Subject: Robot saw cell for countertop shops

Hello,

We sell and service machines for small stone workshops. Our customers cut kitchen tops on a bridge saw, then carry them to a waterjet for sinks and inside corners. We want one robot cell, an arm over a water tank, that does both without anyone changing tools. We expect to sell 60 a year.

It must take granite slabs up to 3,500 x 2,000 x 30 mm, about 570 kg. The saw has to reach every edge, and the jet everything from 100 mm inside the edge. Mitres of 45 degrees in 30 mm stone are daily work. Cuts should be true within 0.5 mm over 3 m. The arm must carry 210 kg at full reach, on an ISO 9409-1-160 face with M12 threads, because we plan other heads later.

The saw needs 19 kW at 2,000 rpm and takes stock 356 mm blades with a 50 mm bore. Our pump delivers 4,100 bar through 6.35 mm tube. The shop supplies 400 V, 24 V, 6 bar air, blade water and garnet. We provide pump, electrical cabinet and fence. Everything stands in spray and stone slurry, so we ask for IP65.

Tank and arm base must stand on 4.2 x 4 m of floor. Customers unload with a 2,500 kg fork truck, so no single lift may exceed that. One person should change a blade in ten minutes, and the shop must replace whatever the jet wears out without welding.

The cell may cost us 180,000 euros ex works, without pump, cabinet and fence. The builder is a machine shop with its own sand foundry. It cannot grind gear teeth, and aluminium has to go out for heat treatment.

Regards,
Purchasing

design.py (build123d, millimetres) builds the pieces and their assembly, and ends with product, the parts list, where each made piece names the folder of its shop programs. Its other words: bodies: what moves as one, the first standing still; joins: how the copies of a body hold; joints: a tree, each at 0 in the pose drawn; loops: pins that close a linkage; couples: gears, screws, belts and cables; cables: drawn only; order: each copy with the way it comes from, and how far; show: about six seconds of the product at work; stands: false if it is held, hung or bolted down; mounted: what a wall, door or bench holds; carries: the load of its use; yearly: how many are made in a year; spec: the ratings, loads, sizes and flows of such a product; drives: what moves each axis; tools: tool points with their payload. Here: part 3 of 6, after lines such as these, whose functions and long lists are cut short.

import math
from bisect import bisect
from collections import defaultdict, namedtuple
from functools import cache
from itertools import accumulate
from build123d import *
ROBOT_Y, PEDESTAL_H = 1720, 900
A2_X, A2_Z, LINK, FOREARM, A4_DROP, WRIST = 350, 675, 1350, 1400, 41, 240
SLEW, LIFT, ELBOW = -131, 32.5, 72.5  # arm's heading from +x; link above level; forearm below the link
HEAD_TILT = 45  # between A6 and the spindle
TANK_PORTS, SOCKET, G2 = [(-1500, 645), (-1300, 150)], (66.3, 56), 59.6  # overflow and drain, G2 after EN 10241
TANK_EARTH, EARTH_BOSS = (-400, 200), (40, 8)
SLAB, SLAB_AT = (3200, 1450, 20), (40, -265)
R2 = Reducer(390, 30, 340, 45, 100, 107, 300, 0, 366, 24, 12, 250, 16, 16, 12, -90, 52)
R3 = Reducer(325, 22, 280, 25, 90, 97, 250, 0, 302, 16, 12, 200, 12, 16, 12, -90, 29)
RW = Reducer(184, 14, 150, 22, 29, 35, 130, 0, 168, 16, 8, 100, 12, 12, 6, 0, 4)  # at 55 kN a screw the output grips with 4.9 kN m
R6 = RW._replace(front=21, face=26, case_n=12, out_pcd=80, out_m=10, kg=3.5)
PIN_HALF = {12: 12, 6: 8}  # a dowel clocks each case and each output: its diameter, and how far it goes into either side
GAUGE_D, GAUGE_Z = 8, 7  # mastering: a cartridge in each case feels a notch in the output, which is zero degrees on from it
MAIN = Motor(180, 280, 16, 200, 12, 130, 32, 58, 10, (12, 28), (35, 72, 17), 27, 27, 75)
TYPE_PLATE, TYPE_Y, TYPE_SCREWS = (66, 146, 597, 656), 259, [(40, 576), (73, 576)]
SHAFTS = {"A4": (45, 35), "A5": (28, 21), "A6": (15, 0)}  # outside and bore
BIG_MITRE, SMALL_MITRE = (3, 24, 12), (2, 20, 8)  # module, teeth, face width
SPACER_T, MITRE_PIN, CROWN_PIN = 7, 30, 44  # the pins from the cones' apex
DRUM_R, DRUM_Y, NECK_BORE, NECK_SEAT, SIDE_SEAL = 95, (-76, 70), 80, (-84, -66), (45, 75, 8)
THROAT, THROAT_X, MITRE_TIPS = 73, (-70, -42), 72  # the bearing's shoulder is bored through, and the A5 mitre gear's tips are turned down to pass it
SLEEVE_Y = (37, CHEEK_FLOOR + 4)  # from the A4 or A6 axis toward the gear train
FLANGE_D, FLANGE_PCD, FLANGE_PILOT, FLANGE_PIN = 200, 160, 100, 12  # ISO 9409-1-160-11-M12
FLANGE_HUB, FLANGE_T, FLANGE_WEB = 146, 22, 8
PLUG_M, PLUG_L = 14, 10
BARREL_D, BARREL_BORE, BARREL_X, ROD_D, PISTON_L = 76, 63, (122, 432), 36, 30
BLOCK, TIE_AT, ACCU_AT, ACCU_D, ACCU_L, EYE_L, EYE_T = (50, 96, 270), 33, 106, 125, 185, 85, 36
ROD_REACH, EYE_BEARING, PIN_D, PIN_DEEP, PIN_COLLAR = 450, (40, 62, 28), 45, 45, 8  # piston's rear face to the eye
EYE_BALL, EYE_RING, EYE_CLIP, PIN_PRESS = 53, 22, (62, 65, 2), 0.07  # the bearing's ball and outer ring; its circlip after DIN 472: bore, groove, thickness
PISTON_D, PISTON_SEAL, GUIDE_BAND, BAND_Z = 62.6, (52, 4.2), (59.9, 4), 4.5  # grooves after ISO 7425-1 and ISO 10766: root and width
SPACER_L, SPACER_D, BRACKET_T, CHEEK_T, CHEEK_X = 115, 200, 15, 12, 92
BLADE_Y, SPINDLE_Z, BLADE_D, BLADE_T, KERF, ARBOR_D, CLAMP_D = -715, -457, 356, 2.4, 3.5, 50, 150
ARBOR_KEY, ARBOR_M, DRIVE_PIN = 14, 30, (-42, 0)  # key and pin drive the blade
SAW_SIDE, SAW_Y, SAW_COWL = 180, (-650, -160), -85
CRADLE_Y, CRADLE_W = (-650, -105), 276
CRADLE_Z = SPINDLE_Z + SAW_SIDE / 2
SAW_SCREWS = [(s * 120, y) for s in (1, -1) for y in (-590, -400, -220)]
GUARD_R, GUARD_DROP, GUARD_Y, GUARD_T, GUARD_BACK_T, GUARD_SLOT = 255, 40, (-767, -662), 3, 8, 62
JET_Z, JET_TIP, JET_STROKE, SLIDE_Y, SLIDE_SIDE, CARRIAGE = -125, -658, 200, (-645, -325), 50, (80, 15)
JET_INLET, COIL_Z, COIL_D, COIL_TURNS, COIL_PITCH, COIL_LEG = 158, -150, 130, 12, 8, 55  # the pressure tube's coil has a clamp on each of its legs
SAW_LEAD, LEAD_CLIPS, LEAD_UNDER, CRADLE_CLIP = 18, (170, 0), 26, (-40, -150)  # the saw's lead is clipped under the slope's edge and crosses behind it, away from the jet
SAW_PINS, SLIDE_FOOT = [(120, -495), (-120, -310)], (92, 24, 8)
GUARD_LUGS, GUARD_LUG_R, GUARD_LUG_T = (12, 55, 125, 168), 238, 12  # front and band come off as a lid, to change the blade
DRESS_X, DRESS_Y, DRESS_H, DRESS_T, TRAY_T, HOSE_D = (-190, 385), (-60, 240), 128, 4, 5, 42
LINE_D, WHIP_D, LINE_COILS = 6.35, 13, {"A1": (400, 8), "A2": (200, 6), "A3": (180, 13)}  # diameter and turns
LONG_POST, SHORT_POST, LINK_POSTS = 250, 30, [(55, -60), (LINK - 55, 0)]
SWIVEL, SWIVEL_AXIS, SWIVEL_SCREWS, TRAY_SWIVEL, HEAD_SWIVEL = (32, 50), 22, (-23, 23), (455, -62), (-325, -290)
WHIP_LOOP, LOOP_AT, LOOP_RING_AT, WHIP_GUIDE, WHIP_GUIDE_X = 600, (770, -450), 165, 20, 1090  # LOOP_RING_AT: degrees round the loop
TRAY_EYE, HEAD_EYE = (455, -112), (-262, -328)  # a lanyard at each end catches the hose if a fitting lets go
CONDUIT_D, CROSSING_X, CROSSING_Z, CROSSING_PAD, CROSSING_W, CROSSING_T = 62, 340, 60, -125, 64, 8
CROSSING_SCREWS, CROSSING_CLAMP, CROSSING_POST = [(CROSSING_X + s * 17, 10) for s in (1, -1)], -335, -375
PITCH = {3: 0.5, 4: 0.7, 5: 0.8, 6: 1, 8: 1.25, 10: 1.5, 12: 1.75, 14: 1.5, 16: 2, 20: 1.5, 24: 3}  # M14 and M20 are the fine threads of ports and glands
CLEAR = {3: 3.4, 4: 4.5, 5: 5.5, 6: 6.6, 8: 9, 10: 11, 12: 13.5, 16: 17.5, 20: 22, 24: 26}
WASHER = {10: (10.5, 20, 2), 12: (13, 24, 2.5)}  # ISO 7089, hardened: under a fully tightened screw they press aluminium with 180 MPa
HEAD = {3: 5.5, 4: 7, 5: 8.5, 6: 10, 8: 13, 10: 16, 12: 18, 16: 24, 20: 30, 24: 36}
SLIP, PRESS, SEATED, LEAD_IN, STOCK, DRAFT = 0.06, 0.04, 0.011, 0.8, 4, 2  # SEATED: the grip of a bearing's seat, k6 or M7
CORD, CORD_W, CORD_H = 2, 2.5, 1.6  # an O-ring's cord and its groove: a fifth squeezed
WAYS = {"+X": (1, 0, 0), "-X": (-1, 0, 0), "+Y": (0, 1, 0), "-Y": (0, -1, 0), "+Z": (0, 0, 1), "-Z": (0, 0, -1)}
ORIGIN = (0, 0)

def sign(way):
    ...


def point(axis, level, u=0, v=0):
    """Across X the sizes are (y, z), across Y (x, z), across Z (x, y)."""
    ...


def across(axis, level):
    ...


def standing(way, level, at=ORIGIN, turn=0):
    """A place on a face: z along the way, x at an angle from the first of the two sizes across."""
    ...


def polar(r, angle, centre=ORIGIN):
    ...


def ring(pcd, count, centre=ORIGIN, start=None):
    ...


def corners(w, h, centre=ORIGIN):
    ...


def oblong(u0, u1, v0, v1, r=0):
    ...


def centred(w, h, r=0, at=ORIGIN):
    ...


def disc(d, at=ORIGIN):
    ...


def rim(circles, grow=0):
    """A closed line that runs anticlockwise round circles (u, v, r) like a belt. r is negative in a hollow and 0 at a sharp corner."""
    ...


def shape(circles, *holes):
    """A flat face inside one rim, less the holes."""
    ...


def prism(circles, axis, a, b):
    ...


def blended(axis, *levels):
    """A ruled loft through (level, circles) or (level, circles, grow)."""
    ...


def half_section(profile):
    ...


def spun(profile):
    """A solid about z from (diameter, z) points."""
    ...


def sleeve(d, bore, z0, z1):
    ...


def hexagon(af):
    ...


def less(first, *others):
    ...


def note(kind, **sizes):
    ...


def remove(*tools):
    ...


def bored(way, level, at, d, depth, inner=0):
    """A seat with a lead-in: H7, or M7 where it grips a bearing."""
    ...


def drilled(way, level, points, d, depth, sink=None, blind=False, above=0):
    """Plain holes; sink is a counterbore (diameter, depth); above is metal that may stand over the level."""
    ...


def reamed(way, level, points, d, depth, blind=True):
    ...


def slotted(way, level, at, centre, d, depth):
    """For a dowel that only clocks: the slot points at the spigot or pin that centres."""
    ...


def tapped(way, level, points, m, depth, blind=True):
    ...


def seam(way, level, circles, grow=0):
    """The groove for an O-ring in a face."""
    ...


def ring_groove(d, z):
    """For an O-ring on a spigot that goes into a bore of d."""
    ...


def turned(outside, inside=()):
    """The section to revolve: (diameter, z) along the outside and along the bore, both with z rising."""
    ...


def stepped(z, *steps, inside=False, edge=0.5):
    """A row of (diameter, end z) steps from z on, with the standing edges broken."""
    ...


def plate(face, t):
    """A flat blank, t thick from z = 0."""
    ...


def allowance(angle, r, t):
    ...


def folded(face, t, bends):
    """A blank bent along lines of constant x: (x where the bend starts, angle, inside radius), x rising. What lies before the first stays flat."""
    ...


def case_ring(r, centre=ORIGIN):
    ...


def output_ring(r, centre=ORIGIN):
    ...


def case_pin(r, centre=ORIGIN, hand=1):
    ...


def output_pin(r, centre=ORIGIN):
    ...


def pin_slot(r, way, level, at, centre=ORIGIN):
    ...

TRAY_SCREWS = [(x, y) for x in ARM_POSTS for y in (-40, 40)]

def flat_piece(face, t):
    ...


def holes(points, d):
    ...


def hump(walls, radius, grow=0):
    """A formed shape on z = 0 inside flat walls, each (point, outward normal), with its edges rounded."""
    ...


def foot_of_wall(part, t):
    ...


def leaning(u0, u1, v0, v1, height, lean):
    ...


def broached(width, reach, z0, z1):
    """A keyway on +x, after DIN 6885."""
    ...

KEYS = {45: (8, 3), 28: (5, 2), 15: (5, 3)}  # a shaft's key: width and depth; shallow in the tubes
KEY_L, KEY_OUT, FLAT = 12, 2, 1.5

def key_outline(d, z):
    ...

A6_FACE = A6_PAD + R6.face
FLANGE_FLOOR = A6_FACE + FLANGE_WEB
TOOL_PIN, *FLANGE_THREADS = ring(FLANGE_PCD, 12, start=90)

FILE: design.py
TOOL_SCREWS = FLANGE_THREADS[::2]


def make_tool_flange():
    """Its own screws lie 8 below the face."""
    with BuildPart() as part:
        revolve(turned(stepped(A6_FACE - 4, (FLANGE_HUB, WRIST - FLANGE_T), (FLANGE_D, WRIST), edge=1), stepped(A6_FACE - 4, (R6.output, A6_FACE), (56, FLANGE_FLOOR), (FLANGE_PILOT, WRIST), inside=True)))
        drilled("+Z", FLANGE_FLOOR, output_ring(R6), CLEAR[R6.out_m], FLANGE_WEB)
        pin_slot(R6, "-Z", A6_FACE, output_pin(R6))
        tapped("+Z", WRIST, FLANGE_THREADS, 12, FLANGE_T, blind=False)
        reamed("+Z", WRIST, [TOOL_PIN], FLANGE_PIN, 13)
    return part.part


# ================================================================ cutting head
SEAT = WRIST + SPACER_L  # where the bracket meets the spacer, along A6
SLOPE = (-105, 285)  # the sloping plate, across A6
CRADLE_TOP = CRADLE_Z + BRACKET_T
LUG_X, LUG_HOLES = 122, (CRADLE_TOP + 16, CRADLE_TOP + 48)
GUARD_SCREWS = [(s * LUG_X, z) for s in (1, -1) for z in LUG_HOLES]
BRACKET_SCREWS, BRACKET_PINS = [polar(FLANGE_PCD / 2, a) for a in (30, 150, 210, 330)], ring(FLANGE_PCD, 2, start=90)
SPACER_FOOT = 38  # under the washers of its screws
MAST_SCREWS = corners(90, 40, (0, 232))
SLIDE_FEET = SLIDE_Y[0] + 13, SLIDE_Y[0] + 150
SLIDE_SCREWS = [(s * (SLIDE_FOOT[0] / 2 - 10), y) for y in SLIDE_FEET for s in (1, -1)]


def on_slope(along, up):
    """From sizes along and across A6 to the head's y and z."""
    c, s = math.cos(math.radians(HEAD_TILT)), math.sin(math.radians(HEAD_TILT))
    return -along * s - up * c, -along * c + up * s


def make_head_spacer():
    with BuildPart() as part:
        revolve(turned(stepped(WRIST - 6, (FLANGE_PILOT - SLIP, WRIST), (SPACER_D, SEAT), edge=1), stepped(WRIST - 6, (84, WRIST + 12), (119, SEAT), inside=True)))
        drilled("+Z", SEAT, TOOL_SCREWS, CLEAR[12], SPACER_L, sink=(WASHER[12][1] + 1, SPACER_L - SPACER_FOOT))
        tapped("+Z", SEAT, BRACKET_SCREWS, 12, 26)
        reamed("+Z", SEAT, BRACKET_PINS, 10, 14)
        reamed("-Z", WRIST, [TOOL_PIN], FLANGE_PIN, 12)
    return part.part


def make_bracket_slope():
    w = CHEEK_X + CHEEK_T + 10
    with BuildPart() as part:
        extrude(plate(shape(oblong(-w, w, *SLOPE, 14), disc(100)), BRACKET_T), BRACKET_T, dir=(0, 0, 1))
        drilled("+Z", BRACKET_T, BRACKET_SCREWS, CLEAR[12], BRACKET_T)
        reamed("+Z", BRACKET_T, BRACKET_PINS[:1], 10, BRACKET_T, blind=False)
        slotted("+Z", BRACKET_T, BRACKET_PINS[1], BRACKET_PINS[0], 10, BRACKET_T + 0.5)
        tapped("+Z", BRACKET_T, MAST_SCREWS, 8, BRACKET_T, blind=False)
    return part.part


COIL_X, INLET_Y = -CHEEK_X - CHEEK_T - SHORT_POST, JET_TIP + JET_INLET  # the line of the coil's two legs, and the plane of its moving end
COIL_POST, CLIP_REACH = (INLET_Y + COIL_TURNS * COIL_PITCH, COIL_Z - COIL_LEG), 21
CHEEK_CLIPS = [on_slope(SEAT + BRACKET_T + LEAD_UNDER + CLIP_REACH, up) for up in LEAD_CLIPS]


def cheek(*tappings):
    """Each tapping is a size and its places."""
    foot, top = on_slope(SEAT + BRACKET_T, SLOPE[0] + 6), on_slope(SEAT + BRACKET_T, SLOPE[1] - 6)
    outline = [(-615, CRADLE_TOP), (foot[0], CRADLE_TOP), foot, top, (-475, -215, 135)]
    with BuildPart() as part:
        extrude(plate(shape(outline, [(-535, -290, 22), (-440, -290, 22), (-520, -255, 26)]), CHEEK_T), CHEEK_T, dir=(0, 0, 1))
        for m, points in tappings:
            tapped("+Z", CHEEK_T, points, m, CHEEK_T, blind=False)
    return part.part


def make_bracket_cheek():
    return cheek((6, CHEEK_CLIPS))


def make_coil_cheek():
    return cheek((6, [(HEAD_SWIVEL[0], HEAD_SWIVEL[1] + s) for s in SWIVEL_SCREWS]), (8, [HEAD_EYE]), (12, [COIL_POST]))


def make_bracket_cradle():
    slots = [oblong(*sorted((s * 27, s * (CHEEK_X - 6))), -480, -215, 20) for s in (1, -1)]  # for the driver
    with BuildPart() as part:
        extrude(plate(shape(oblong(-CRADLE_W / 2, CRADLE_W / 2, *CRADLE_Y), *slots), BRACKET_T), BRACKET_T, dir=(0, 0, 1))
        tapped("-Z", 0, SAW_SCREWS, 12, BRACKET_T, blind=False)
        reamed("-Z", 0, SAW_PINS[:1], 10, BRACKET_T, blind=False)
        slotted("-Z", 0, SAW_PINS[1], SAW_PINS[0], 10, BRACKET_T + 0.5)
        tapped("-Z", 0, SLIDE_SCREWS, 8, BRACKET_T, blind=False)
        tapped("-Z", 0, [CRADLE_CLIP], 6, BRACKET_T, blind=False)
    return part.part


def make_bracket_lug():
    with BuildPart() as part:
        extrude(plate(shape(oblong(-22, 22, CRADLE_Z, CRADLE_TOP + 66, 4)), CHEEK_T), CHEEK_T, dir=(0, 0, 1))
        drilled("+Z", CHEEK_T, [(0, z) for z in LUG_HOLES], CLEAR[8], CHEEK_T)
    return part.part


CLAMP_T = 22


def make_blade_flange():
    with BuildPart() as part:
        revolve(turned([(CLAMP_D - 1, 0), (CLAMP_D, 0.5), (CLAMP_D, 7), (72, CLAMP_T)], stepped(0, (CLAMP_D - 30, 1.5), (ARBOR_D, CLAMP_T), inside=True, edge=0.3)))
        reamed("-Z", 1.5, [DRIVE_PIN], 10, 11)
        broached(ARBOR_KEY, ARBOR_D / 2 + 3.8, 1.5, CLAMP_T)
    return part.part


SPRAY, SPRAY_X, SPRAY_SCREWS = (150, 30, 24), 175, [(-55, 0), (20, 10)]
SPRAY_JET = (-35, 0)
FLAP, FLAP_T, STRIP = (90, 158), 5, (90, 24, 3)
FLAP_SCREWS = [(s * 28, 12 - GUARD_DROP) for s in (1, -1)]
FLAP_X = FLAP[0] / 2 - GUARD_R + 6
LID_SCREWS = [polar(GUARD_LUG_R, a) for a in GUARD_LUGS]


def guard_outline(slot):
    """The hood's side about the spindle, open downward round the arbor."""
    arch = Face(Wire([Edge.make_three_point_arc((GUARD_R, 0), (0, GUARD_R), (-GUARD_R, 0)),
                      *Wire.make_polygon([(-GUARD_R, 0), (-GUARD_R, -GUARD_DROP), (GUARD_R, -GUARD_DROP), (GUARD_R, 0)], close=False).edges()]))
    return arch - shape([(0, -GUARD_DROP - slot, slot), (0, 12, slot)])


def make_guard_front():
    with BuildPart() as part:
        face = guard_outline(GUARD_SLOT) - shape(disc(36, (98, 66))) - shape(disc(8, (SPRAY_X + SPRAY_JET[0], 0)))
        fixings = [(SPRAY_X + x, z) for x, z in SPRAY_SCREWS] + [(FLAP_X + x, z) for x, z in FLAP_SCREWS]
        extrude(plate(face.cut(*map(shape, holes(fixings, CLEAR[5]))).face(), GUARD_T), GUARD_T, dir=(0, 0, 1))
    return part.part


def make_guard_back():
    with BuildPart() as part:
        face = guard_outline(38).cut(*map(shape, [disc(8, (SPRAY_X + SPRAY_JET[0], 0)), *holes(LID_SCREWS, CLEAR[8])]))
        extrude(plate(face.face(), GUARD_BACK_T), GUARD_BACK_T, dir=(0, 0, 1))
        tapped("+Z", GUARD_BACK_T, [(x, z - SPINDLE_Z) for x, z in GUARD_SCREWS], 8, GUARD_BACK_T, blind=False)
        tapped("+Z", GUARD_BACK_T, [(SPRAY_X + x, -z) for x, z in SPRAY_SCREWS], 5, GUARD_BACK_T, blind=False)
    return part.part


BAND_W = GUARD_Y[1] - GUARD_Y[0] - GUARD_T - GUARD_BACK_T


def make_guard_band():
    r = GUARD_R - GUARD_T
    with BuildPart() as part:
        add(folded(shape(oblong(-GUARD_DROP, allowance(180, r, GUARD_T) + GUARD_DROP, -BAND_W / 2, BAND_W / 2)), GUARD_T, [(0, 180, r)]))
        drilled("-Z", 0, [(z, y) for y, z in FLAP_SCREWS], CLEAR[5], GUARD_T)
    return part.part


def make_guard_lug():
    """About the spindle, on +x."""
    with BuildPart() as part:
        face = shape([(GUARD_LUG_R, 0, 12), (GUARD_R + 4, -16), (GUARD_R + 4, 16)]) & shape(disc(2 * (GUARD_R - GUARD_T)))
        extrude(plate(face.face(), GUARD_LUG_T), GUARD_LUG_T, dir=(0, 0, 1))
        tapped("+Z", GUARD_LUG_T, [(GUARD_LUG_R, 0)], 8, GUARD_LUG_T, blind=False)
    return part.part


def make_splash_flap():
    top = STRIP[1] - GUARD_DROP
    return flat_piece(shape(oblong(-FLAP[0] / 2, FLAP[0] / 2, top - FLAP[1], top, 4), *holes(FLAP_SCREWS, CLEAR[5])), FLAP_T)


def make_flap_strip():
    return flat_piece(shape(centred(*STRIP[:2], 3, (0, FLAP_SCREWS[0][1])), *holes(FLAP_SCREWS, CLEAR[5])), STRIP[2])


def make_spray_block():
    length, w, t = SPRAY
    with BuildPart() as part:
        note("block", circles=(outline := centred(length, w, 3)), z0=0, z1=t)
        extrude(shape(outline), t, dir=(0, 0, 1))
        drilled("-Z", 0, SPRAY_SCREWS, CLEAR[5], t)
        drilled("-Z", 0, [SPRAY_JET], 5, t / 2, blind=True)
        drilled("+X", length / 2, [(0, t / 2)], 10, length / 2 - SPRAY_JET[0] + 2, blind=True)
        tapped("+X", length / 2, [(0, t / 2)], 14, 17)
    return part.part


CARRIAGE_Y = SLIDE_Y[1] - 20 - CARRIAGE[0] / 2
CARRIAGE_TOP = CRADLE_TOP + SLIDE_SIDE + CARRIAGE[1]
CARRIAGE_SCREWS = [(-6, CARRIAGE_Y + s * 24) for s in (1, -1)]
JET_SCREWS = [JET_TIP + 96, JET_TIP + 136]
JET_SIDE, JET_ARM_T = 40, 6


def make_jet_arm():
    """Its foot lies on the carriage, and its leg stands beside the jet."""
    t, r, (front, rear) = JET_ARM_T, 9, (CARRIAGE_Y - 40, CARRIAGE_Y + 40)
    bend = JET_SIDE / 2 - r
    flat = lambda z: bend + allowance(90, r, t) + z - CARRIAGE_TOP - r - t
    outline = [(-24, front + 4, 4), (flat(-215), front - 20, -20), (flat(JET_Z - 12), JET_SCREWS[0] - 6, 10), (flat(JET_Z + 12), JET_SCREWS[0] - 6, 10),
               (flat(JET_Z + 12), JET_SCREWS[1] + 20, 10), (flat(-235), rear - 30, 30), (-24, rear - 4, 4)]
    with BuildPart() as part:
        add(folded(shape(outline, *holes([(flat(JET_Z), y) for y in JET_SCREWS], CLEAR[8])), t, [(bend, 90, r)]))
        drilled("-Z", 0, CARRIAGE_SCREWS, CLEAR[8], t)
    return part.part


COIL_ARM_Y, COIL_ARM_SCREWS = INLET_Y - SHORT_POST, [(JET_SCREWS[0] - 2, JET_Z + s * 10) for s in (1, -1)]


def make_coil_arm():
    """Its foot lies on the jet, and its leg reaches over the cheek with the coil's moving clamp. x runs back along the jet, y down from it."""
    t, r, w = JET_ARM_T, 12, JET_SIDE / 2
    bend, (post, crest) = COIL_ARM_Y - t - r, (JET_Z - COIL_Z - COIL_LEG, -58)
    flat = lambda x: bend + allowance(90, r, t) - x - w - r - t
    front = COIL_ARM_SCREWS[0][0] - 8
    outline = [(front, 4 - w, 4), (flat(-44), -w - 8, -8), (flat(-76), crest, 14), (flat(COIL_X), crest, 14), (flat(COIL_X), post, 14), (flat(-108), -34, -8), (flat(-88), -34, -8), (flat(-56), w - 14, 14), (front, w - 4, 4)]
    with BuildPart() as part:
        add(folded(shape(outline, *holes([(y, JET_Z - z) for y, z in COIL_ARM_SCREWS], CLEAR[6]), disc(CLEAR[12], (flat(COIL_X), post))), t, [(bend, 90, r)]))
    return part.part


MAST_T, MAST_R, MAST_BEND, MAST_H = 4, 6, 290, 175
VALVE_BOX, VALVE_AT, METER_AT = (70, 95, 110), (-22, 108), (46, 108)  # across, and up the mast from its bend


def make_head_mast():
    leg = MAST_BEND + allowance(90 - HEAD_TILT, MAST_R, MAST_T)
    fixings = [(leg + h + s * 28, x) for x, h in (VALVE_AT, METER_AT) for s in (1, -1)]
    with BuildPart() as part:
        add(folded(shape(oblong(196, leg + MAST_H, -64, 64, 8), *holes([(v, u) for u, v in MAST_SCREWS], CLEAR[8]), *holes(fixings, CLEAR[6])), MAST_T, [(MAST_BEND, 90 - HEAD_TILT, MAST_R)]))
    return part.part


# ================================================================ hose housing: the forearm's x and y, z from the top of its tray
DRESS_RIM, DRESS_R = 16, 14
DRESS_WALLS = [*leaning(DRESS_X[0] + DRESS_T, DRESS_X[1] - DRESS_T, DRESS_Y[0] + DRESS_T, DRESS_Y[1] - DRESS_T, DRESS_H - DRESS_T, 0.06), ((0, DRESS_Y[1] - 8, 78), (0, 0.55, 1))]
DRESS_SCREWS = [(x, y) for x in (DRESS_X[0] + 200, DRESS_X[1] - 40) for y in (DRESS_Y[0] - 8, DRESS_Y[1] + 8)] + [(DRESS_X[0] - 8, y) for y in (0, 180)]
OUTLET, INLET = (0, 38), (285, 93)  # y, z on the front wall; x, z on the right wall
OUTLET_X, OUTLET_T, SPRING_L = 340, 22, 260
JUNCTION, JUNCTION_AT = (150, 80, 90), (-115, -122)
HOSE_ANCHOR, POST_BORE, COLLAR_D, SPRING_WIRE = (130, 195), HOSE_D + 12, HOSE_D + 28, 4.5


def make_hose_cover():
    with BuildPart() as part:
        extrude(shape(oblong(DRESS_X[0] - DRESS_RIM, DRESS_X[1] + DRESS_RIM, DRESS_Y[0] - DRESS_RIM, DRESS_Y[1] + DRESS_RIM)), DRESS_T, dir=(0, 0, 1))
        add(hump(DRESS_WALLS, DRESS_R, DRESS_T))
        fillet(foot_of_wall(part, DRESS_T), 1)
        remove(hump(DRESS_WALLS, DRESS_R))
        drilled("+Z", DRESS_T, DRESS_SCREWS, CLEAR[5], DRESS_T)
        drilled("+X", DRESS_X[1], [OUTLET], HOSE_D + 8, 14)
        drilled("-Y", DRESS_Y[0], [INLET], HOSE_D + 6, 18)
    return part.part


STOP_X = OUTLET_X - SPRING_L - 16 - OUTLET_T
OUTLET_SCREWS = [(x + OUTLET_T / 2, OUTLET[0] + s * 28) for x in (OUTLET_X, STOP_X) for s in (1, -1)]
JUNCTION_SCREWS = [(JUNCTION_AT[0] + s, JUNCTION_AT[1]) for s in (-60, -15)]


def make_hose_tray():
    x0, x1, y0, y1, tab = DRESS_X[0] - DRESS_RIM, DRESS_X[1] + DRESS_RIM, DRESS_Y[0] - DRESS_RIM, DRESS_Y[1] + DRESS_RIM, JUNCTION_AT[1] - 42
    sx, sy = TRAY_SWIVEL
    outline = [(x0 + 8, tab + 8, 8), (-42, tab + 8, 8), (-24, y0 - 10, -10), (x1, y0 - 10, -10), (sx - 16, TRAY_EYE[1] - 8, 8), (sx + 22, TRAY_EYE[1] - 8, 8), (sx + 22, sy + 26, 8), (x1 + 10, sy + 44, -10), (x1 - 4, y1 - 4, 4), (x0 + 4, y1 - 4, 4)]
    with BuildPart() as part:
        face = shape(outline, *holes(TRAY_SCREWS, CLEAR[8]), *holes(OUTLET_SCREWS + JUNCTION_SCREWS, CLEAR[6]), disc(CLEAR[12], HOSE_ANCHOR), disc(CLEAR[8], TRAY_EYE))
        extrude(plate(face, TRAY_T), TRAY_T, dir=(0, 0, 1))
        tapped("+Z", TRAY_T, DRESS_SCREWS, 5, TRAY_T, blind=False)
        tapped("+Z", TRAY_T, [(sx, sy + s) for s in SWIVEL_SCREWS], 6, TRAY_T, blind=False)
    return part.part


LOOP_RING = polar(WHIP_LOOP / 2, LOOP_RING_AT, LOOP_AT)


def make_conduit_arm():
    """x runs up its foot and then out along its leg; y runs back along the forearm. A finger at its end carries the jet hose's loop."""
    t, r, y, w = CROSSING_T, 12, -CROSSING_X, CROSSING_W / 2
    bend = CROSSING_Z - r
    flat = lambda at: bend + allowance(90, r, t) + CROSSING_PAD - r - t - at
    foot, end = CROSSING_SCREWS[0][1] - 8, flat(CROSSING_POST - 8)
    outline = [(foot, y - w + 10, 10), (flat(LOOP_RING[1] + 38), y - w - 20, -20), (flat(LOOP_RING[1]), -LOOP_RING[0], 18), (end, y + w - 10, 10), (foot, y + w - 10, 10)]
    with BuildPart() as part:
        add(folded(shape(outline, *holes([(z, -x) for x, z in CROSSING_SCREWS], CLEAR[10])), t, [(bend, 90, r)]))
        tapped("+X", CROSSING_Z + t, [(-x, CROSSING_PAD - at) for x, at in ((CROSSING_X, CROSSING_CLAMP), (CROSSING_X, CROSSING_POST), LOOP_RING)], 12, t, blind=False)
    return part.part


def hose_post(bore):
    with BuildPart() as part:
        note("block", circles=(outline := [(-33, 3 - OUTLET[1], 3), (33, 3 - OUTLET[1], 3), (0, 0, 36)]), z0=0, z1=OUTLET_T)
        extrude(shape(outline), OUTLET_T, dir=(0, 0, 1))
        bored("-Z", 0, ORIGIN, bore, OUTLET_T)
        tapped("-Y", -OUTLET[1], [(s * 28, OUTLET_T / 2) for s in (1, -1)], 6, 14)
    return part.part


def make_hose_outlet():
    return hose_post(POST_BORE)


def make_hose_stop():
    """The spring draws the hose back until its collar meets this post."""
    return hose_post(POST_BORE + 1)


def make_hose_ring():
    """Guides the hose in the outlet; the spring keeps it on its shoulder."""
    with BuildPart() as part:
        revolve(turned(stepped(-12, (POST_BORE + 0.1, 0), (COLLAR_D, 8), (POST_BORE, 20)), stepped(-12, (HOSE_D + 2, 20), inside=True, edge=1)))
    return part.part


def make_hose_collar():
    """Its ribs lie in the conduit's corrugations, and the spring bears on it."""
    return round_part([(HOSE_D - 2, -12), (POST_BORE, -12), (POST_BORE, 0), (COLLAR_D, 0), (COLLAR_D, 8), (POST_BORE, 8), (POST_BORE, 20), (HOSE_D - 2, 20)])


def make_hose_spring():
    """52 N as fitted, 220 N with 160 of hose drawn out."""
    bore, d = POST_BORE + 1, POST_BORE + 1 + 2 * SPRING_WIRE
    with BuildPart() as part:
        revolve(half_section([(bore, 0), (d, 0), (d, SPRING_L), (bore, SPRING_L)]))
    return part.part


# ================================================================ bought parts
LUG_T, LUG_L = 1.5, 30


def round_part(profile):
    with BuildPart() as part:
        revolve(half_section(profile))
    return part.part


def make_ring(bore, d, width):
    return round_part([(bore, 0), (d, 0), (d, width), (bore, width)])


def make_inner_ring(bore, d, width):
    return make_ring(bore, bore + 0.32 * (d - bore), width)


def make_outer_ring(bore, d, width):
    return make_ring(bore + 0.35 * (d - bore), d, width)


def raceway(bore, d, width, play=0):
    """Where the rings of a bearing that takes thrust meet; its balls are a ridge on the inner one."""
    land, crest, a, b = bore + 0.32 * (d - bore) + 2 * play, bore + 0.7 * (d - bore) + 2 * play, 0.25 * width - play, 0.75 * width + play
    return [(land, 0), (land, a), (crest, a), (crest, b), (land, b), (land, width)]


def make_ball_ring(bore, d, width):
    return round_part([(bore, width), (bore, 0), *raceway(bore, d, width)])


def make_race_ring(bore, d, width):
    return round_part([(d, width), (d, 0), *raceway(bore, d, width, SLIP)])


def make_eye_ball():
    with BuildPart() as part:
        add(make_ring(*EYE_BEARING))
        with Locations((0, 0, EYE_BEARING[2] / 2)):
            Sphere(EYE_BALL / 2, mode=Mode.INTERSECT)
    return part.part


def make_eye_ring():
    bore, d, width = EYE_BEARING
    with BuildPart() as part:
        add(sleeve(d + PRESS, bore, (width - EYE_RING) / 2, (width + EYE_RING) / 2))
        with Locations((0, 0, width / 2)):
            Sphere(EYE_BALL / 2 + SLIP, mode=Mode.SUBTRACT)
    return part.part


def make_thrust_washer(bore, d, t):
    return make_ring(bore + 0.15, d, t)


def make_tight_ring(bore, d, width):
    """A seal cartridge, oversize until it is pressed in."""
    return make_ring(bore, d + PRESS, width)


def make_needle_cup(bore, d, width):
    return make_tight_ring(bore + 0.03, d, width)


def make_piston_seal():
    """Drawn free: it is squeezed by a tenth."""
    return make_ring(PISTON_SEAL[0] - 0.6, BARREL_BORE + 0.6, PISTON_SEAL[1] - 0.2)


def make_guide_band():
    return make_ring(GUIDE_BAND[0], BARREL_BORE - SLIP, GUIDE_BAND[1] - 0.2)


def make_o_ring(bore, cord):
    with BuildPart() as part:
        Torus((bore + cord) / 2, cord / 2)
    return part.part


def make_lip_seal(shaft_d, d, width):
    """Drawn free: its lip is squeezed by an eighth."""
    return make_ring(shaft_d - (d - shaft_d) / 7, d + PRESS, width)


def make_seam_ring(circles, grow=0):
    """An O-ring as it lies in its groove under z = 0."""
    line = Pos(0, 0, CORD / 2 - CORD_H) * rim(circles, grow)
    with BuildPart() as part:
        sweep(Plane(line @ 0, z_dir=line % 0) * shape(disc(CORD)), line)
    return part.part


def make_circlip(bore, d, t):
    with BuildPart() as part:
        extrude(shape(disc(d), disc(0.86 * bore, (0.01 * bore, 0))) - shape(oblong(-d, 0, -d / 8, d / 8)), t, dir=(0, 0, 1))
    return part.part


def shank(m, length):
    return [(0, -length), (m - 1.2, -length), (m, 0.6 - length), (m, 0)]


def make_cap_screw(m, length):
    with BuildPart() as part:
        revolve(half_section([*shank(m, length), (HEAD[m], 0), (HEAD[m], 0.9 * m), (HEAD[m] - 0.18 * m, m), (0, m)]))
        remove(prism(hexagon(0.8 * m), "Z", 0.45 * m, m))
    return part.part


def make_hex_bolt(m, length):
    with BuildPart() as part:
        revolve(half_section([*shank(m, length), (0, 0)]))
        extrude(shape(hexagon(1.5 * m)), 0.625 * m, dir=(0, 0, 1))
    return part.part


def make_nut(af, m, height):
    with BuildPart() as part:
        extrude(shape(hexagon(af), disc(m)), height, dir=(0, 0, 1))
    return part.part


def make_lock_nut(af, m, height):
    with BuildPart() as part:
        extrude(shape(hexagon(af), disc(m)), 0.76 * height, dir=(0, 0, 1))
        add(sleeve(0.9 * af, m, 0, height))
    return part.part


def make_earth_lug():
    with BuildPart() as part:
        extrude(shape([(0, 0, 8), (24, 0, 4)], disc(8.4)), LUG_T, dir=(0, 0, 1))
        add(prism(disc(8, (0, 4)), "X", 14, LUG_L))
    return part.part


def make_weld_stud():
    d, t = EARTH_BOSS
    return round_part([(0, 0), (d, 0), (d, t), (8, t), (8, t + 11), (0, t + 11)])


def make_drain_plug():
    with BuildPart() as part:
        revolve(half_section([(0, -24), (G2, -24), (G2, 4), (0, 4)]))
        extrude(shape(centred(32, 32, 2)), 20, dir=(0, 0, 1))
    return part.part


def make_tie_rod(m, length):
    return round_part([*shank(m, length), (0, 0)])


def make_dowel(d, length):
    return round_part([(0, 0), (0.8 * d, 0), (d, d / 10), (d, length - d / 10), (0.8 * d, length), (0, length)])


def make_pull_dowel(d, length, m):
    with BuildPart() as part:
        add(make_dowel(d + SEATED, length))  # m6
        sunk("+Z", length, [ORIGIN], m, 1.5 * m)
    return part.part


def make_key(d):
    with BuildPart() as part:
        add(prism([(u, v, r - 0.02) for u, v, r in key_outline(d, 0)], "X", d / 2 - KEYS[d][1], d / 2 + KEY_OUT))
    return part.part


def make_oil_plug():
    with BuildPart() as part:
        revolve(half_section([*shank(PLUG_M, PLUG_L), (0, 0)]))
        remove(prism(hexagon(7), "Z", -5, 0))
    return part.part


def make_vent():
    with BuildPart() as part:
        revolve(half_section([(2.5, -8), (6, -8), (6, 0), (10, 0), (10, 5), (8, 7), (2.5, 7)]))
    return part.part


def make_pressure_gauge():
    with BuildPart() as part:
        revolve(half_section([*shank(14, 12), (14, 8), (40, 8), (40, 28), (43, 28), (43, 32), (37, 32), (37, 30), (0, 30)]))
        extrude(shape(hexagon(22)), 8, dir=(0, 0, 1))
    return part.part


def make_type_plate():
    a, b, low, high = TYPE_PLATE
    with BuildPart() as part:
        extrude(shape(centred(b - a - 2, high - low - 2, 5)), 1, dir=(0, 0, 1))
    return part.part


def make_plug():
    with BuildPart() as part:
        revolve(half_section([*shank(14, 12), (22, 0), (22, 3), (0, 3)]))
        remove(prism(hexagon(6), "Z", -2, 3))
    return part.part


def make_fill_coupling():
    with BuildPart() as part:
        revolve(half_section([*shank(14, 12), (16, 0), (16, 14), (19, 14), (19, 30), (0, 30)]))
        extrude(shape(hexagon(22)), 8, dir=(0, 0, 1))
    return part.part


def thread(m, start, end, male=False, pitch=None):
    return {"male": male, "d": m, "pitch": pitch or PITCH[m], "from": list(start), "to": list(end)}


def threads(way, level, points, m, depth):
    return [thread(m, point(way, level, *p), point(way, level - sign(way) * depth, *p)) for p in points]


def sunk(way, level, points, d, depth):
    remove(*(prism(disc(d, p), way, level, level - sign(way) * depth) for p in points))


def with_flat(d, z0, z1, play=0):
    return less(prism(disc(d + play), "Z", z0, z1), prism(oblong(d / 2 - FLAT + max(play, 0) / 2, d, -d, d), "Z", z0, z1))


def funnel(d, z):
    """The lead-in of a bore with a flat, whose mouth is at z."""
    return spun([(0, z), (d + 2, z), (d - 2 * FLAT, z + 1 + FLAT), (0, z + 1 + FLAT)])


# ---------------------------------------------------------------- reducers, z toward the output; teeth and cranks are not drawn
CASE_RING, A1_SEAM, A1_SUMP, GEAR_WEB = -7, disc(216), (206, 3), MAIN.shaft_l + 8


def race(r):
    """The main bearings' outside diameter and width, and the width of the lip seal."""
    return (r.body + r.output) / 2 + 2, round((r.sink + r.front) / 6), round((r.sink + r.front) / 12)


def radial(angle, radius, z):
    """A place on a round face, z outward."""
    return Rot(0, 0, angle) * standing("+X", radius, (0, z))


def gauge_angle(r):
    return 2.5 * 360 / r.case_n


def case_ports(r):
    """Filler and drain of a reducer on a level axis, each between two of its screws."""
    return [radial(a + 180 / r.case_n, r.flange / 2, r.flange_t / 2) for a in {R2: (90, 270), R3: (67.5, 247.5)}.get(r, ())]


def make_gauge_cartridge(r):
    """z outward from the case's rim; a spring keeps its feeler off the output."""
    inner = (race(r)[0] - r.flange) / 2
    return round_part([(0, inner - 0.5), (3, inner), (3, inner + 1), (GAUGE_D, inner + 1), (GAUGE_D, -0.5), (5, -0.5), (5, -4), (0, -4)])


def make_reducer_case(r):
    d = r.body - SLIP
    with BuildPart() as part:
        revolve(half_section([(race(r)[0], -r.sink), (d - 2, -r.sink), (d, 1 - r.sink), (d, 0), (r.flange, 0), (r.flange, r.flange_t), (d, r.flange_t), (d, r.front), (race(r)[0], r.front)]))
        sunk("+Z", r.flange_t, case_ring(r), CLEAR[r.case_m], r.flange_t)
        sunk("+Z", r.flange_t, [case_pin(r)], r.pin, r.flange_t)
        wall = (r.flange - race(r)[0]) / 2 + 1
        remove(*(place * prism(disc(hole), "Z", -wall, 0) for place, hole in ((radial(gauge_angle(r), r.flange / 2, GAUGE_Z), GAUGE_D), *((p, PLUG_M) for p in case_ports(r)))))
        ring_groove(r.body, CASE_RING)
    return part.part


def make_case_ring(r):
    return make_o_ring(r.body - 2 * CORD_H, CORD)


def make_main_bearing(r):
    return make_ring(r.output, *race(r)[:2])


def make_reducer_seal(r):
    return make_lip_seal(r.output, *race(r)[::2])


def output_depth(r):
    return 2 * r.out_m + 2


def make_reducer_output(r, kind="solid", pinion_d=50):
    d, (outer, width, seal) = r.output - SLIP, race(r)
    rear, a, b = 1 - r.sink, width - r.sink + 0.1, r.front - seal - width - 0.1
    inside = {"solid": [(0, r.face), (0, 17), (pinion_d + 2, 17), (pinion_d + 2, rear)],
              "hollow": [(A1_SUMP[0], r.face), (A1_SUMP[0], r.face - A1_SUMP[1]), (r.bore, r.face - A1_SUMP[1]), (r.bore, -r.sink - 24), (298, -r.sink - 24), (298, rear)],
              "wrist": [(16, r.face), (16, r.face - 14), (0, r.face - 14), (0, 8.1), (40.1, 8.1), (40.1, -14.1), (24.1, -14.1), (24.1, rear)],
              "through": [(48, r.face), (48, 20.1), (66.1, 20.1), (66.1, -10.1), (56.1, -10.1), (56.1, rear)]}[kind]
    with BuildPart() as part:
        revolve(half_section([(d, rear), (d, a), (outer - 2, a), (outer - 2, b), (d, b), (d, r.face), *inside]))
        sunk("+Z", r.face, output_ring(r), *((CLEAR[r.out_m], r.face + r.sink) if kind == "through" else (r.out_m, output_depth(r))))
        sunk("+Z", r.face, [output_pin(r)], r.pin, PIN_HALF[r.pin])
        remove(Rot(0, 0, gauge_angle(r) + r.zero) * prism([(outer / 2 - 3, 0), (outer / 2, -3), (outer / 2, 3)], "Z", GAUGE_Z - 2, min(GAUGE_Z + 2, b)))
        if kind == "hollow":
            seam("+Z", r.face, A1_SEAM)
    return part.part


def make_input_gear(d, start, end, journal=0):
    """A main reducer's input pinion, bored for its centre screw; z from the motor's flange. journal: a ground land behind the teeth, for a lip seal."""
    land = [(30, start - 24), (journal, start - 24), (journal, start - 2)] if journal else [(30, start)]
    stem = [(50, GEAR_WEB), (30, GEAR_WEB), *land, (d, start)] if start > GEAR_WEB else []
    with BuildPart() as part:
        revolve(half_section([(MAIN.shaft, 5), (50, 5), *stem, (d, end), (20, end), (20, GEAR_WEB), (CLEAR[12], GEAR_WEB), (CLEAR[12], MAIN.shaft_l + 1), (MAIN.shaft, MAIN.shaft_l + 1)]))
        remove(prism(oblong(0, MAIN.shaft / 2 + 3.3, -MAIN.key / 2, MAIN.key / 2), "Z", 5, MAIN.shaft_l + 1))
    return part.part


def make_wrist_input(pin):
    with BuildPart() as part:
        revolve(half_section([(0, -RW.sink), (24, -RW.sink), (24, -14), (40, -14), (40, 8), (0, 8)]))
        add(with_flat(15, -RW.sink - 17, -RW.sink, SEATED))
        remove(prism(disc(4, (0, pin)), "X", -10, 10))
    return part.part


def make_hollow_input():
    with BuildPart() as part:
        revolve(half_section([(0, -RW.sink), (56, -RW.sink), (56, -10), (66, -10), (66, 20), (0, 20)]))
        remove(with_flat(SHAFTS["A4"][0], -RW.sink, 20, 0.02), funnel(SHAFTS["A4"][0], -RW.sink))
    return part.part

# ---------------------------------------------------------------- servomotors, the shaft toward +z
def motor_rooms(m):
    """Front and rear ends of the winding room, the brake and the resolver."""
    back = round(-0.56 * m.length)
    return (-m.bearing[2] - 7, back), (back - m.bearing[2] - 8, round(-0.85 * m.length)), (round(-0.87 * m.length), round(-0.95 * m.length))


def motor_socket(m, k):
    """Where the power (0) or resolver (1) lead leaves the terminal box; it points along +y."""
    return m.side / 2 + m.side / 12, 0.22 * m.side + 16, -0.84 * m.length + k * 0.2 * m.side + 0.12 * m.side


def motor_seam(m):
    return disc(m.spigot + 9)


def make_motor_case(m):
    s, (_, seat, w), (winding, brake, resolver) = m.side, m.bearing, motor_rooms(m)
    notch, rear = HEAD[m.m] / 2 + 3, round(-0.86 * m.length)
    fluted = [c for x, y in ring(m.pcd, 4) for a in [math.degrees(math.atan2(y, x))] for c in ((*polar(s / 2 - 4, a - 45, polar(0.24 * s, a + 45)), 3), (x, y, -notch), (*polar(s / 2 - 4, a + 45, polar(0.24 * s, a - 45)), 3))]
    bore = [(m.bearing[0] + 1, 4), (m.bearing[0] + 1, -4), (seat, -4), (seat, winding[0]), (0.8 * s, winding[0]), (0.8 * s, winding[1]), (seat, winding[1]), (seat, brake[0]),
            (0.64 * s, brake[0]), (0.64 * s, resolver[0]), (55, resolver[0]), (55, resolver[1] - 2), (0, resolver[1] - 2), (0, 4)]
    with BuildPart() as part:
        extrude(shape(centred(s, s, s / 12), *holes(ring(m.pcd, 4), CLEAR[m.m])), m.flange_t, dir=(0, 0, -1))
        add(prism(disc(m.spigot - SLIP), "Z", 0, 3.5))
        add(prism(fluted, "Z", rear, -m.flange_t))
        for z in (winding[0], winding[1] - 12):  # seams of the end shields
            remove(prism(shape(centred(2 * s, 2 * s)) - Face(rim(fluted, -0.8)), "Z", z - 1, z))
        add(blended("Z", (3 - m.length, centred(0.72 * s, 0.72 * s, 0.24 * s)), (rear, centred(0.84 * s, 0.84 * s, 0.26 * s))))
        add(prism(disc(0.2 * s), "Z", -m.length, 3 - m.length))
        add([prism(shape(disc(7, p), [(p[0] + x, p[1] + y) for x, y in hexagon(3)]), "Z", -m.length, 3 - m.length) for p in ring(0.66 * s, 4)])  # the cap's screws
        add(prism(centred(0.3 * s, 0.3 * m.length, 2, (0, -0.35 * m.length)), "Y", -s / 2, 2 - s / 2))  # rating plate
        add(prism(oblong(s / 2 - 6, s / 2 + s / 6, -0.22 * s, 0.22 * s, 4), "Z", -0.84 * m.length, -0.84 * m.length + 0.44 * s))
        for x, y, z in (motor_socket(m, k) for k in (0, 1)):
            add(prism(disc(s / 7, (x, z)), "Y", y, 0))
        remove(spun(bore))
        seam("+Z", 0, motor_seam(m))
    return part.part


def make_motor_stator(m):
    front, rear = motor_rooms(m)[0]
    return round_part([(0.56 * m.side, rear + 2), (0.74 * m.side, rear + 2), (0.74 * m.side, rear + 14), (0.8 * m.side, rear + 14), (0.8 * m.side, front - 14), (0.74 * m.side, front - 14),
                       (0.74 * m.side, front - 2), (0.56 * m.side, front - 2), (0.56 * m.side, front - 14), (0.5 * m.side, front - 14), (0.5 * m.side, rear + 14), (0.56 * m.side, rear + 14)])


def make_motor_brake(m):
    front, rear = motor_rooms(m)[1]
    return round_part([(m.shaft + 1, rear), (0.64 * m.side, rear), (0.64 * m.side, front - 2), (m.shaft + 1, front - 2), (m.shaft + 1, front - 7), (0.5 * m.side + 2, front - 7), (0.5 * m.side + 2, front - 13), (m.shaft + 1, front - 13)])


def make_motor_resolver(m):
    front, rear = motor_rooms(m)[2]
    return round_part([(27, rear), (55, rear), (55, front), (27, front)])


def make_motor_rotor(m):
    (d, _, w), (winding, brake, resolver), core = m.bearing, motor_rooms(m), 0.5 * m.side - 1.4
    d -= SLIP
    with BuildPart() as part:
        revolve(half_section([(0, resolver[1]), (26, resolver[1]), (26, resolver[0]), (m.shaft, resolver[0]), (m.shaft, brake[0] - 12.7), (0.5 * m.side, brake[0] - 12.7), (0.5 * m.side, brake[0] - 7.3),
                              (m.shaft, brake[0] - 7.3), (m.shaft, brake[0]), (d, brake[0]), (d, winding[1] - 2.9), (d + 8, winding[1] - 2.9), (d + 8, winding[1] + 14), (core, winding[1] + 14),
                              (core, winding[0] - 14), (d + 8, winding[0] - 14), (d + 8, -4.1 - w), (d, -4.1 - w), (d, 5), (m.shaft - 0.02, 5), (m.shaft - 0.02, m.shaft_l), (0, m.shaft_l)]))
        add(prism([(0, z, m.key / 2 - 0.03) for z in (10 + m.key / 2, m.shaft_l - 3 - m.key / 2)], "X", 0, m.shaft / 2 + 2.5))
        sunk("+Z", m.shaft_l, [ORIGIN], *m.centre)
    return part.part


# ---------------------------------------------------------------- mitre gears: the apex at the origin, the hub toward -z, a gap on +x
def mitre(size, hub, end):
    m, teeth, width = size
    cone = m * teeth / math.sqrt(2)
    at = lambda f, height, side=0: Vector(f * (cone + height) / math.sqrt(2), f * side, f * (height - cone) / math.sqrt(2))
    toe, flank = 1 - width / cone, lambda height: math.pi * m / 4 + 0.06 * m + height * 0.364 + max(height, 0) ** 2 * 0.12 / m
    blank = [at(toe, -1.8 * m), at(toe, m), at(1, m), at(1, -1.8 * m)]
    cones = spun([(0, blank[0].Z), *((2 * p.X, p.Z) for p in blank), (hub, blank[-1].Z), (hub, -end), (0, -end)])
    heights = [-1.25 * m, 0, 0.55 * m, 1.3 * m]
    gap = Solid.make_loft([Wire.make_polygon([*(at(f, h, flank(h)) for h in heights), *(at(f, h, -flank(h)) for h in heights[::-1])]) for f in (toe - 0.05, 1.05)], ruled=True)
    return less(cones, *(gap.rotate(Axis.Z, 360 * k / teeth) for k in range(teeth)))


def make_small_mitre():
    with BuildPart() as part:
        add(mitre(SMALL_MITRE, 20, SLEEVE_Y[0]))
        remove(with_flat(15, -SLEEVE_Y[0], 0), prism(disc(4, (0, -MITRE_PIN)), "X", -12, 12))
    return part.part


def make_a6_mitre():
    with BuildPart() as part:
        add(mitre(SMALL_MITRE, 20 + SEATED, SLEEVE_Y[0]))
        add(sleeve(23.5, 18, 7 - SLEEVE_Y[0], -22))
        remove(with_flat(15, -SLEEVE_Y[0], 0, SLIP), funnel(15, -SLEEVE_Y[0]))
    return part.part


def make_a5_crown():
    with BuildPart() as part:
        add(mitre(BIG_MITRE, 30, DRUM_Y[1] - RW.sink))
        remove(with_flat(15, RW.sink - DRUM_Y[1], 0), prism(disc(4, (0, -CROWN_PIN)), "X", -17, 17))
    return part.part


def make_a5_mitre():
    with BuildPart() as part:
        add(mitre(BIG_MITRE, 40 + SEATED, 88))
        add(sleeve(50, 30, NECK_SEAT[1], -39))
        remove(sleeve(NECK_BORE, MITRE_TIPS, NECK_SEAT[1], 0))
        remove(with_flat(SHAFTS["A5"][0], -88, -67, SLIP), funnel(SHAFTS["A5"][0], -88), prism(disc(24), "Z", -67, 0), prism(disc(32 - SEATED), "Z", -SLEEVE_Y[0], 0))
    return part.part


# ---------------------------------------------------------------- saw motor: z along the spindle from its front face, y up
SAW_L = SAW_Y[1] - SAW_Y[0]
BLADE_Z = SAW_Y[0] - BLADE_Y
NUT_Z = BLADE_Z + BLADE_T / 2 + CLAMP_T


def make_saw_case():
    h, cowl = SAW_SIDE / 2, SAW_Y[0] - SAW_COWL
    with BuildPart() as part:
        extrude(shape(centred(SAW_SIDE - 8, SAW_SIDE, 16)), SAW_L, dir=(0, 0, -1))
        add(prism(oblong(-CRADLE_W / 2, CRADLE_W / 2, h - 18, h), "Z", 12 - SAW_L, -30))
        add(prism(oblong(-h, h, 14 - h, h - 26, 2), "Z", 6 - SAW_L, -40))  # smooth side covers
        add(blended("Z", (cowl, centred(SAW_SIDE - 8, SAW_SIDE - 8, 30), -12), (cowl + 14, centred(SAW_SIDE - 8, SAW_SIDE - 8, 30)), (-SAW_L, centred(SAW_SIDE - 8, SAW_SIDE - 8, 30))))  # fan cowl
        add(prism(oblong(-h - 55, -h, -45, 45, 8), "Z", -400, -280))  # terminal box
        remove(spun([(0, 0), (63, 0), (63, -8), (100, -8), (100, -60), (156, -60), (156, -410), (90, -410), (90, -440), (0, -440)]))
        sunk("+Y", h, [(x, SAW_Y[0] - y) for x, y in SAW_SCREWS], CLEAR[12], 18)
        sunk("+Y", h, [(x, SAW_Y[0] - y) for x, y in SAW_PINS], 10, 18)
    return part.part


def make_saw_rotor():
    collar = BLADE_Z - BLADE_T / 2 - CLAMP_T
    with BuildPart() as part:
        revolve(half_section([(0, -434), (49.9, -434), (49.9, -413.9), (62, -413.9), (62, -380), (94, -380), (94, -90), (66, -90), (66, -52.1), (54.9, -52.1), (54.9, -7.9), (62, -7.9), (62, collar),
                              (ARBOR_D - SLIP, collar), (ARBOR_D - SLIP, NUT_Z - 4), (ARBOR_M, NUT_Z - 4), (ARBOR_M, NUT_Z + ARBOR_M + 2), (0, NUT_Z + ARBOR_M + 2)]))
        add(prism([(0, collar + z, ARBOR_KEY / 2 - 0.03) for z in (8, 13)], "X", 0, ARBOR_D / 2 + 3.5))
        remove(prism(hexagon(14), "Z", NUT_Z + ARBOR_M - 12, NUT_Z + ARBOR_M + 2))  # a key holds the arbor while the nut is turned
    return part.part


def make_arbor_nut():
    with BuildPart() as part:
        extrude(shape(hexagon(46), disc(ARBOR_M)), ARBOR_M, dir=(0, 0, 1))
        add(sleeve(68, ARBOR_M, 0, 10))
    return part.part


def make_blade():
    with BuildPart() as part:
        revolve(half_section([(ARBOR_D, -BLADE_T / 2), (BLADE_D - 24, -BLADE_T / 2), (BLADE_D - 24, -KERF / 2), (BLADE_D, -KERF / 2), (BLADE_D, KERF / 2), (BLADE_D - 24, KERF / 2), (BLADE_D - 24, BLADE_T / 2), (ARBOR_D, BLADE_T / 2)]))
        remove(*(prism([(*polar(BLADE_D / 2 - 20, a), 1.5), (*polar(BLADE_D / 2 + 4, a), 1.5)], "Z", -KERF, KERF) for a in range(0, 360, 15)))
        sunk("+Z", BLADE_T, [DRIVE_PIN], 10.5, 2 * BLADE_T)
    return part.part


# ---------------------------------------------------------------- jet and fittings
def make_slide_body():
    with BuildPart() as part:
        extrude(across("Z", CRADLE_TOP) * shape(oblong(-SLIDE_SIDE / 2, SLIDE_SIDE / 2, *SLIDE_Y, 3)), SLIDE_SIDE, dir=(0, 0, 1))
        add([prism(centred(*SLIDE_FOOT[:2], 3, (0, y)), "Z", CRADLE_TOP, CRADLE_TOP + SLIDE_FOOT[2]) for y in SLIDE_FEET])
        remove(prism(disc(25, (0, CRADLE_TOP + 30)), "Y", SLIDE_Y[0] + 20, SLIDE_Y[1] - 20), prism(oblong(-5, 5, SLIDE_Y[0] + 20, SLIDE_Y[1] - 20), "Z", CRADLE_TOP + 30, CARRIAGE_TOP))
        sunk("-Z", CRADLE_TOP, SLIDE_SCREWS, CLEAR[8], SLIDE_FOOT[2])
    return part.part


SWITCH, SWITCH_Z = (30, 6, 5), CRADLE_TOP + 16
SWITCH_YS = CARRIAGE_Y, CARRIAGE_Y - JET_STROKE


def make_slide_switch():
    """Feels the piston's magnet through the wall."""
    with BuildPart() as part:
        extrude(shape(centred(*SWITCH[:2], 1)), SWITCH[2], dir=(0, 0, 1))
    return part.part


def make_slide_carriage():
    a, b = CARRIAGE_Y - CARRIAGE[0] / 2, CARRIAGE_Y + CARRIAGE[0] / 2
    with BuildPart() as part:
        extrude(across("Z", CARRIAGE_TOP) * shape(oblong(-SLIDE_SIDE / 2, SLIDE_SIDE / 2, a, b, 3)), CARRIAGE[1] - 0.1, dir=(0, 0, -1))
        add([prism(disc(24.9, (0, CRADLE_TOP + 30)), "Y", a, b), prism(oblong(-4.95, 4.95, a, b), "Z", CRADLE_TOP + 30, CARRIAGE_TOP - 1)])
        sunk("+Z", CARRIAGE_TOP, CARRIAGE_SCREWS, 8, 13)
    return part.part


JET_TAPPINGS = [(JET_Z - z, y - JET_TIP) for y, z in COIL_ARM_SCREWS]


def make_jet():
    """From the tip along +z: mixing tube, nut, mixing chamber with the abrasive port, water inlet, air-operated valve."""
    with BuildPart() as part:
        revolve(half_section([(1, 0), (3, 0), (8, 8), (8, 56), (22, 58), (24, 80), (30, 80), (30, 165), (39, 168), (39, 226), (34, 230), (3, 230), (3, 100), (1, 100)]))
        add(prism(shape(centred(JET_SIDE, JET_SIDE, 4), disc(3)), "Z", 82, 150))
        add([prism(disc(12, (0, 90)), "Y", -32, -10), prism(disc(14, (0, JET_INLET)), "X", -26, -10)])
        sunk("+X", JET_SIDE / 2, [(0, y - JET_TIP) for y in JET_SCREWS], 8, 14)
        sunk("-X", -JET_SIDE / 2, JET_TAPPINGS, 6, 13)
    return part.part


def make_case(size, points, m):
    """A closed box on z = 0, with tapped holes in its floor."""
    with BuildPart() as part:
        extrude(shape(centred(*size[:2], 6)), size[2], dir=(0, 0, 1))
        fillet(part.edges().group_by(Axis.Z)[-1], 3)
        remove(prism(centred(size[0] - 8, size[1] - 8, 3), "Z", 16, size[2] - 4))
        sunk("-Z", 0, points, m, 13)
    return part.part


MAST_FIXINGS = [(0, -28), (0, 28)]


def make_valve_box():
    """y is up; the exhaust's silencer stands on its top."""
    w, depth, h = VALVE_BOX
    with BuildPart() as part:
        add(make_case((w, h, depth), MAST_FIXINGS, 6))
        add(standing("+Y", h / 2, (0, depth / 2)) * spun([(0, 0), (16, 0), (16, 6), (13, 6), (13, 20), (9, 22), (0, 22)]))
    return part.part


def make_abrasive_valve():
    with BuildPart() as part:
        add(standing("+Y", 0, (0, 24)) * spun([(0, -85), (12, -85), (12, -66), (32, -60), (32, 50), (22, 54), (22, 68), (0, 68)]))
        for at in MAST_FIXINGS:
            add(prism([(-16, 4, 4), (16, 4, 4), (0, 24, 20)], "Y", at[1] - 6, at[1] + 6))
        sunk("-Z", 0, MAST_FIXINGS, 6, 13)
    return part.part


def make_feeder_frame():
    """z out of the pad, x along the feeder toward its outlet."""
    with BuildPart() as part:
        extrude(shape(centred(150, 40, 3)) + shape(centred(28, 116, 8)), 8, dir=(0, 0, 1))
        for s in (1, -1):
            add(prism(oblong(-34, 34, 0, 76, 8), "X", s * 55, s * 77))
            add(prism(disc(14, (0, 42)), "X", s * 77, s * 100))
        add([prism(disc(5, p), "X", -55, 55) for p in corners(54, 54, (0, 42))])
        sunk("+Z", 8, ring(90, 2), CLEAR[8], 8)
    return part.part


def make_hose_clamp(hose):
    """A ring on a foot with an M12 stud; the hose runs along x."""
    with BuildPart() as part:
        add(prism(shape(disc(hose + 22, (0, hose / 2 + 22)), disc(hose + 2, (0, hose / 2 + 22))), "X", -16, 16))
        revolve(half_section([*shank(12, 18), (30, 0), (30, 16), (0, 16)]))
    return part.part


CLIP_T = 2


def make_lead_clip():
    """A lined band round the saw's lead, which runs along x; its screw stands at the origin."""
    at = (CLIP_REACH, SAW_LEAD / 2 + CLIP_T + 1)
    with BuildPart() as part:
        extrude(shape(oblong(-7.5, 7.5, -8, CLIP_REACH), disc(CLEAR[6])), CLIP_T, dir=(0, 0, 1))
        add(prism(shape(disc(SAW_LEAD + 2 * CLIP_T + 1, at), disc(SAW_LEAD, at)), "X", -7.5, 7.5))
    return part.part


EYE_BOLT_Z = 18


def make_eye_bolt():
    """DIN 580 M8; the eye's axis lies along y."""
    with BuildPart() as part:
        revolve(half_section([*shank(8, 13), (20, 0), (20, 3), (14, 6), (0, 6)]))
        add(prism(shape(disc(35, (0, EYE_BOLT_Z)), disc(20, (0, EYE_BOLT_Z))), "Y", -4, 4))
    return part.part


END_CLAMP, END_FOOT = 75, 5  # the conduit's axis before the mast


def make_hose_end_clamp():
    """The conduit runs along y."""
    with BuildPart() as part:
        extrude(shape(centred(24, 76, 6), *holes(MAST_FIXINGS, CLEAR[6])), END_FOOT, dir=(0, 0, 1))
        add(prism(shape([(-12, 0), (12, 0), (0, END_CLAMP, HOSE_D / 2 + 9)], disc(HOSE_D, (0, END_CLAMP))), "Y", -16, 16))
    return part.part


def make_tube_post(height):
    """On an M12 stud; its head grips the pressure tube, which runs along x."""
    with BuildPart() as part:
        revolve(half_section([*shank(12, 18), (16, 0), (16, height - 8), (0, height - 8)]))
        extrude(shape(hexagon(19)), 10, dir=(0, 0, 1))
        add(prism(shape(centred(22, 22, 4, (0, height)), disc(LINE_D, (0, height))), "X", -8, 8))
    return part.part


BULKHEAD_ENDS = 28, -34


def make_bulkhead(bore):
    """Screws into a wall from outside, with a port at each end."""
    outer, inner = BULKHEAD_ENDS
    with BuildPart() as part:
        revolve(half_section([(bore, inner), (17, inner), (17, -22), (20, -20), (20, outer), (bore, outer)]))
        extrude(shape(hexagon(27), disc(bore)), 12, dir=(0, 0, 1))
    return part.part


SWIVEL_FOOT, SWIVEL_END = 6, SWIVEL[1] / 2 + 30


def make_swivel_body():
    """The tube comes in at -x."""
    d, length = SWIVEL
    with BuildPart() as part:
        extrude(shape(centred(length - 10, 60, 6), *holes([(0, s) for s in SWIVEL_SCREWS], CLEAR[6])), SWIVEL_FOOT, dir=(0, 0, 1))
        add(prism([(-10, 0), (10, 0), (0, SWIVEL_AXIS, d / 2)], "X", -length / 2, length / 2))
        remove(*(prism(disc(bore, (0, SWIVEL_AXIS)), "X", a, b) for bore, a, b in ((2, -length / 2, 0), (20, -10, SLIP), (12, 0, length / 2))))
    return part.part


def make_swivel_stem():
    """z along the body's x."""
    return round_part([(2, -10), (19, -10), (19, 0), (12 - SLIP, 0), (12 - SLIP, SWIVEL[1] / 2 + 1), (20, SWIVEL[1] / 2 + 1), (20, SWIVEL_END), (2, SWIVEL_END)])


def make_flange_clamp():
    with BuildPart() as part:
        extrude(shape([(0, 0, SPACER_D / 2 + 22), (0, 150, 14)], disc(SPACER_D)), 26, dir=(0, 0, 1))
    return part.part


def make_accumulator():
    return round_part([(8, -16), (20, -16), (20, 0), (36, 0), (36, 16), (70, 24), (104, 44), (121, 70), (ACCU_D, 100), (121, 130), (104, 156), (70, 174), (30, 180), (30, ACCU_L), (0, ACCU_L),
                       (0, 172), (66, 167), (97, 151), (112, 128), (115, 100), (112, 72), (97, 49), (66, 31), (8, 24)])


def make_base_plug():
    with BuildPart() as part:
        extrude(shape(centred(60, 84, 8), *holes(ring(66, 2), CLEAR[5])), 5, dir=(0, 0, 1))
        revolve(half_section([(0, -22), (43, -22), (43, 1), (50, 1), (50, 26), (54, 26), (54, 44), (44, 48), (0, 48)]))
    return part.part


def make_gland(lead):
    """Its seal is closed on the lead."""
    with BuildPart() as part:
        revolve(half_section([(13, -6), (20, -6), (20, 0), (26, 0), (26, 16), (20, 22), (lead, 22), (lead, 10), (13, 10)]))
    return part.part


def make_elbow():
    with BuildPart() as part:
        revolve(half_section([(0, -14), (14, -14), (14, 0), (22, 0), (22, 26), (0, 26)]))
        add(prism(disc(18, (0, 15)), "X", 0, 30))
        remove(prism(disc(7), "Z", -14, 18), prism(disc(7, (0, 15)), "X", 0, 30))
    return part.part


def make_slab():
    with BuildPart() as part:
        Box(*SLAB, align=(Align.CENTER, Align.CENTER, Align.MIN))
    return part.part


# ================================================================ the links' frames in the pose as drawn
def spot(frame, *p):
    return (frame * Pos(*p)).position


def heading(frame, way):
    return spot(frame, *(WAYS[way] if isinstance(way, str) else way)) - frame.position


WORLD = Location()
F0 = Pos(0, ROBOT_Y, PEDESTAL_H)
F1 = F0 * Rot(0, 0, SLEW)
F2 = F1 * Pos(A2_X, 0, A2_Z) * Rot(0, -LIFT, 0)
F3 = F2 * Pos(LINK, 0, 0) * Rot(0, ELBOW, 0)
CENTRE = spot(F3, FOREARM, 0, -A4_DROP)
ALONG_A4, ALONG_A6 = heading(F3, "+X"), Vector(0, *on_slope(1, 0))
ALONG_A5 = ALONG_A4.cross(ALONG_A6).normalized()
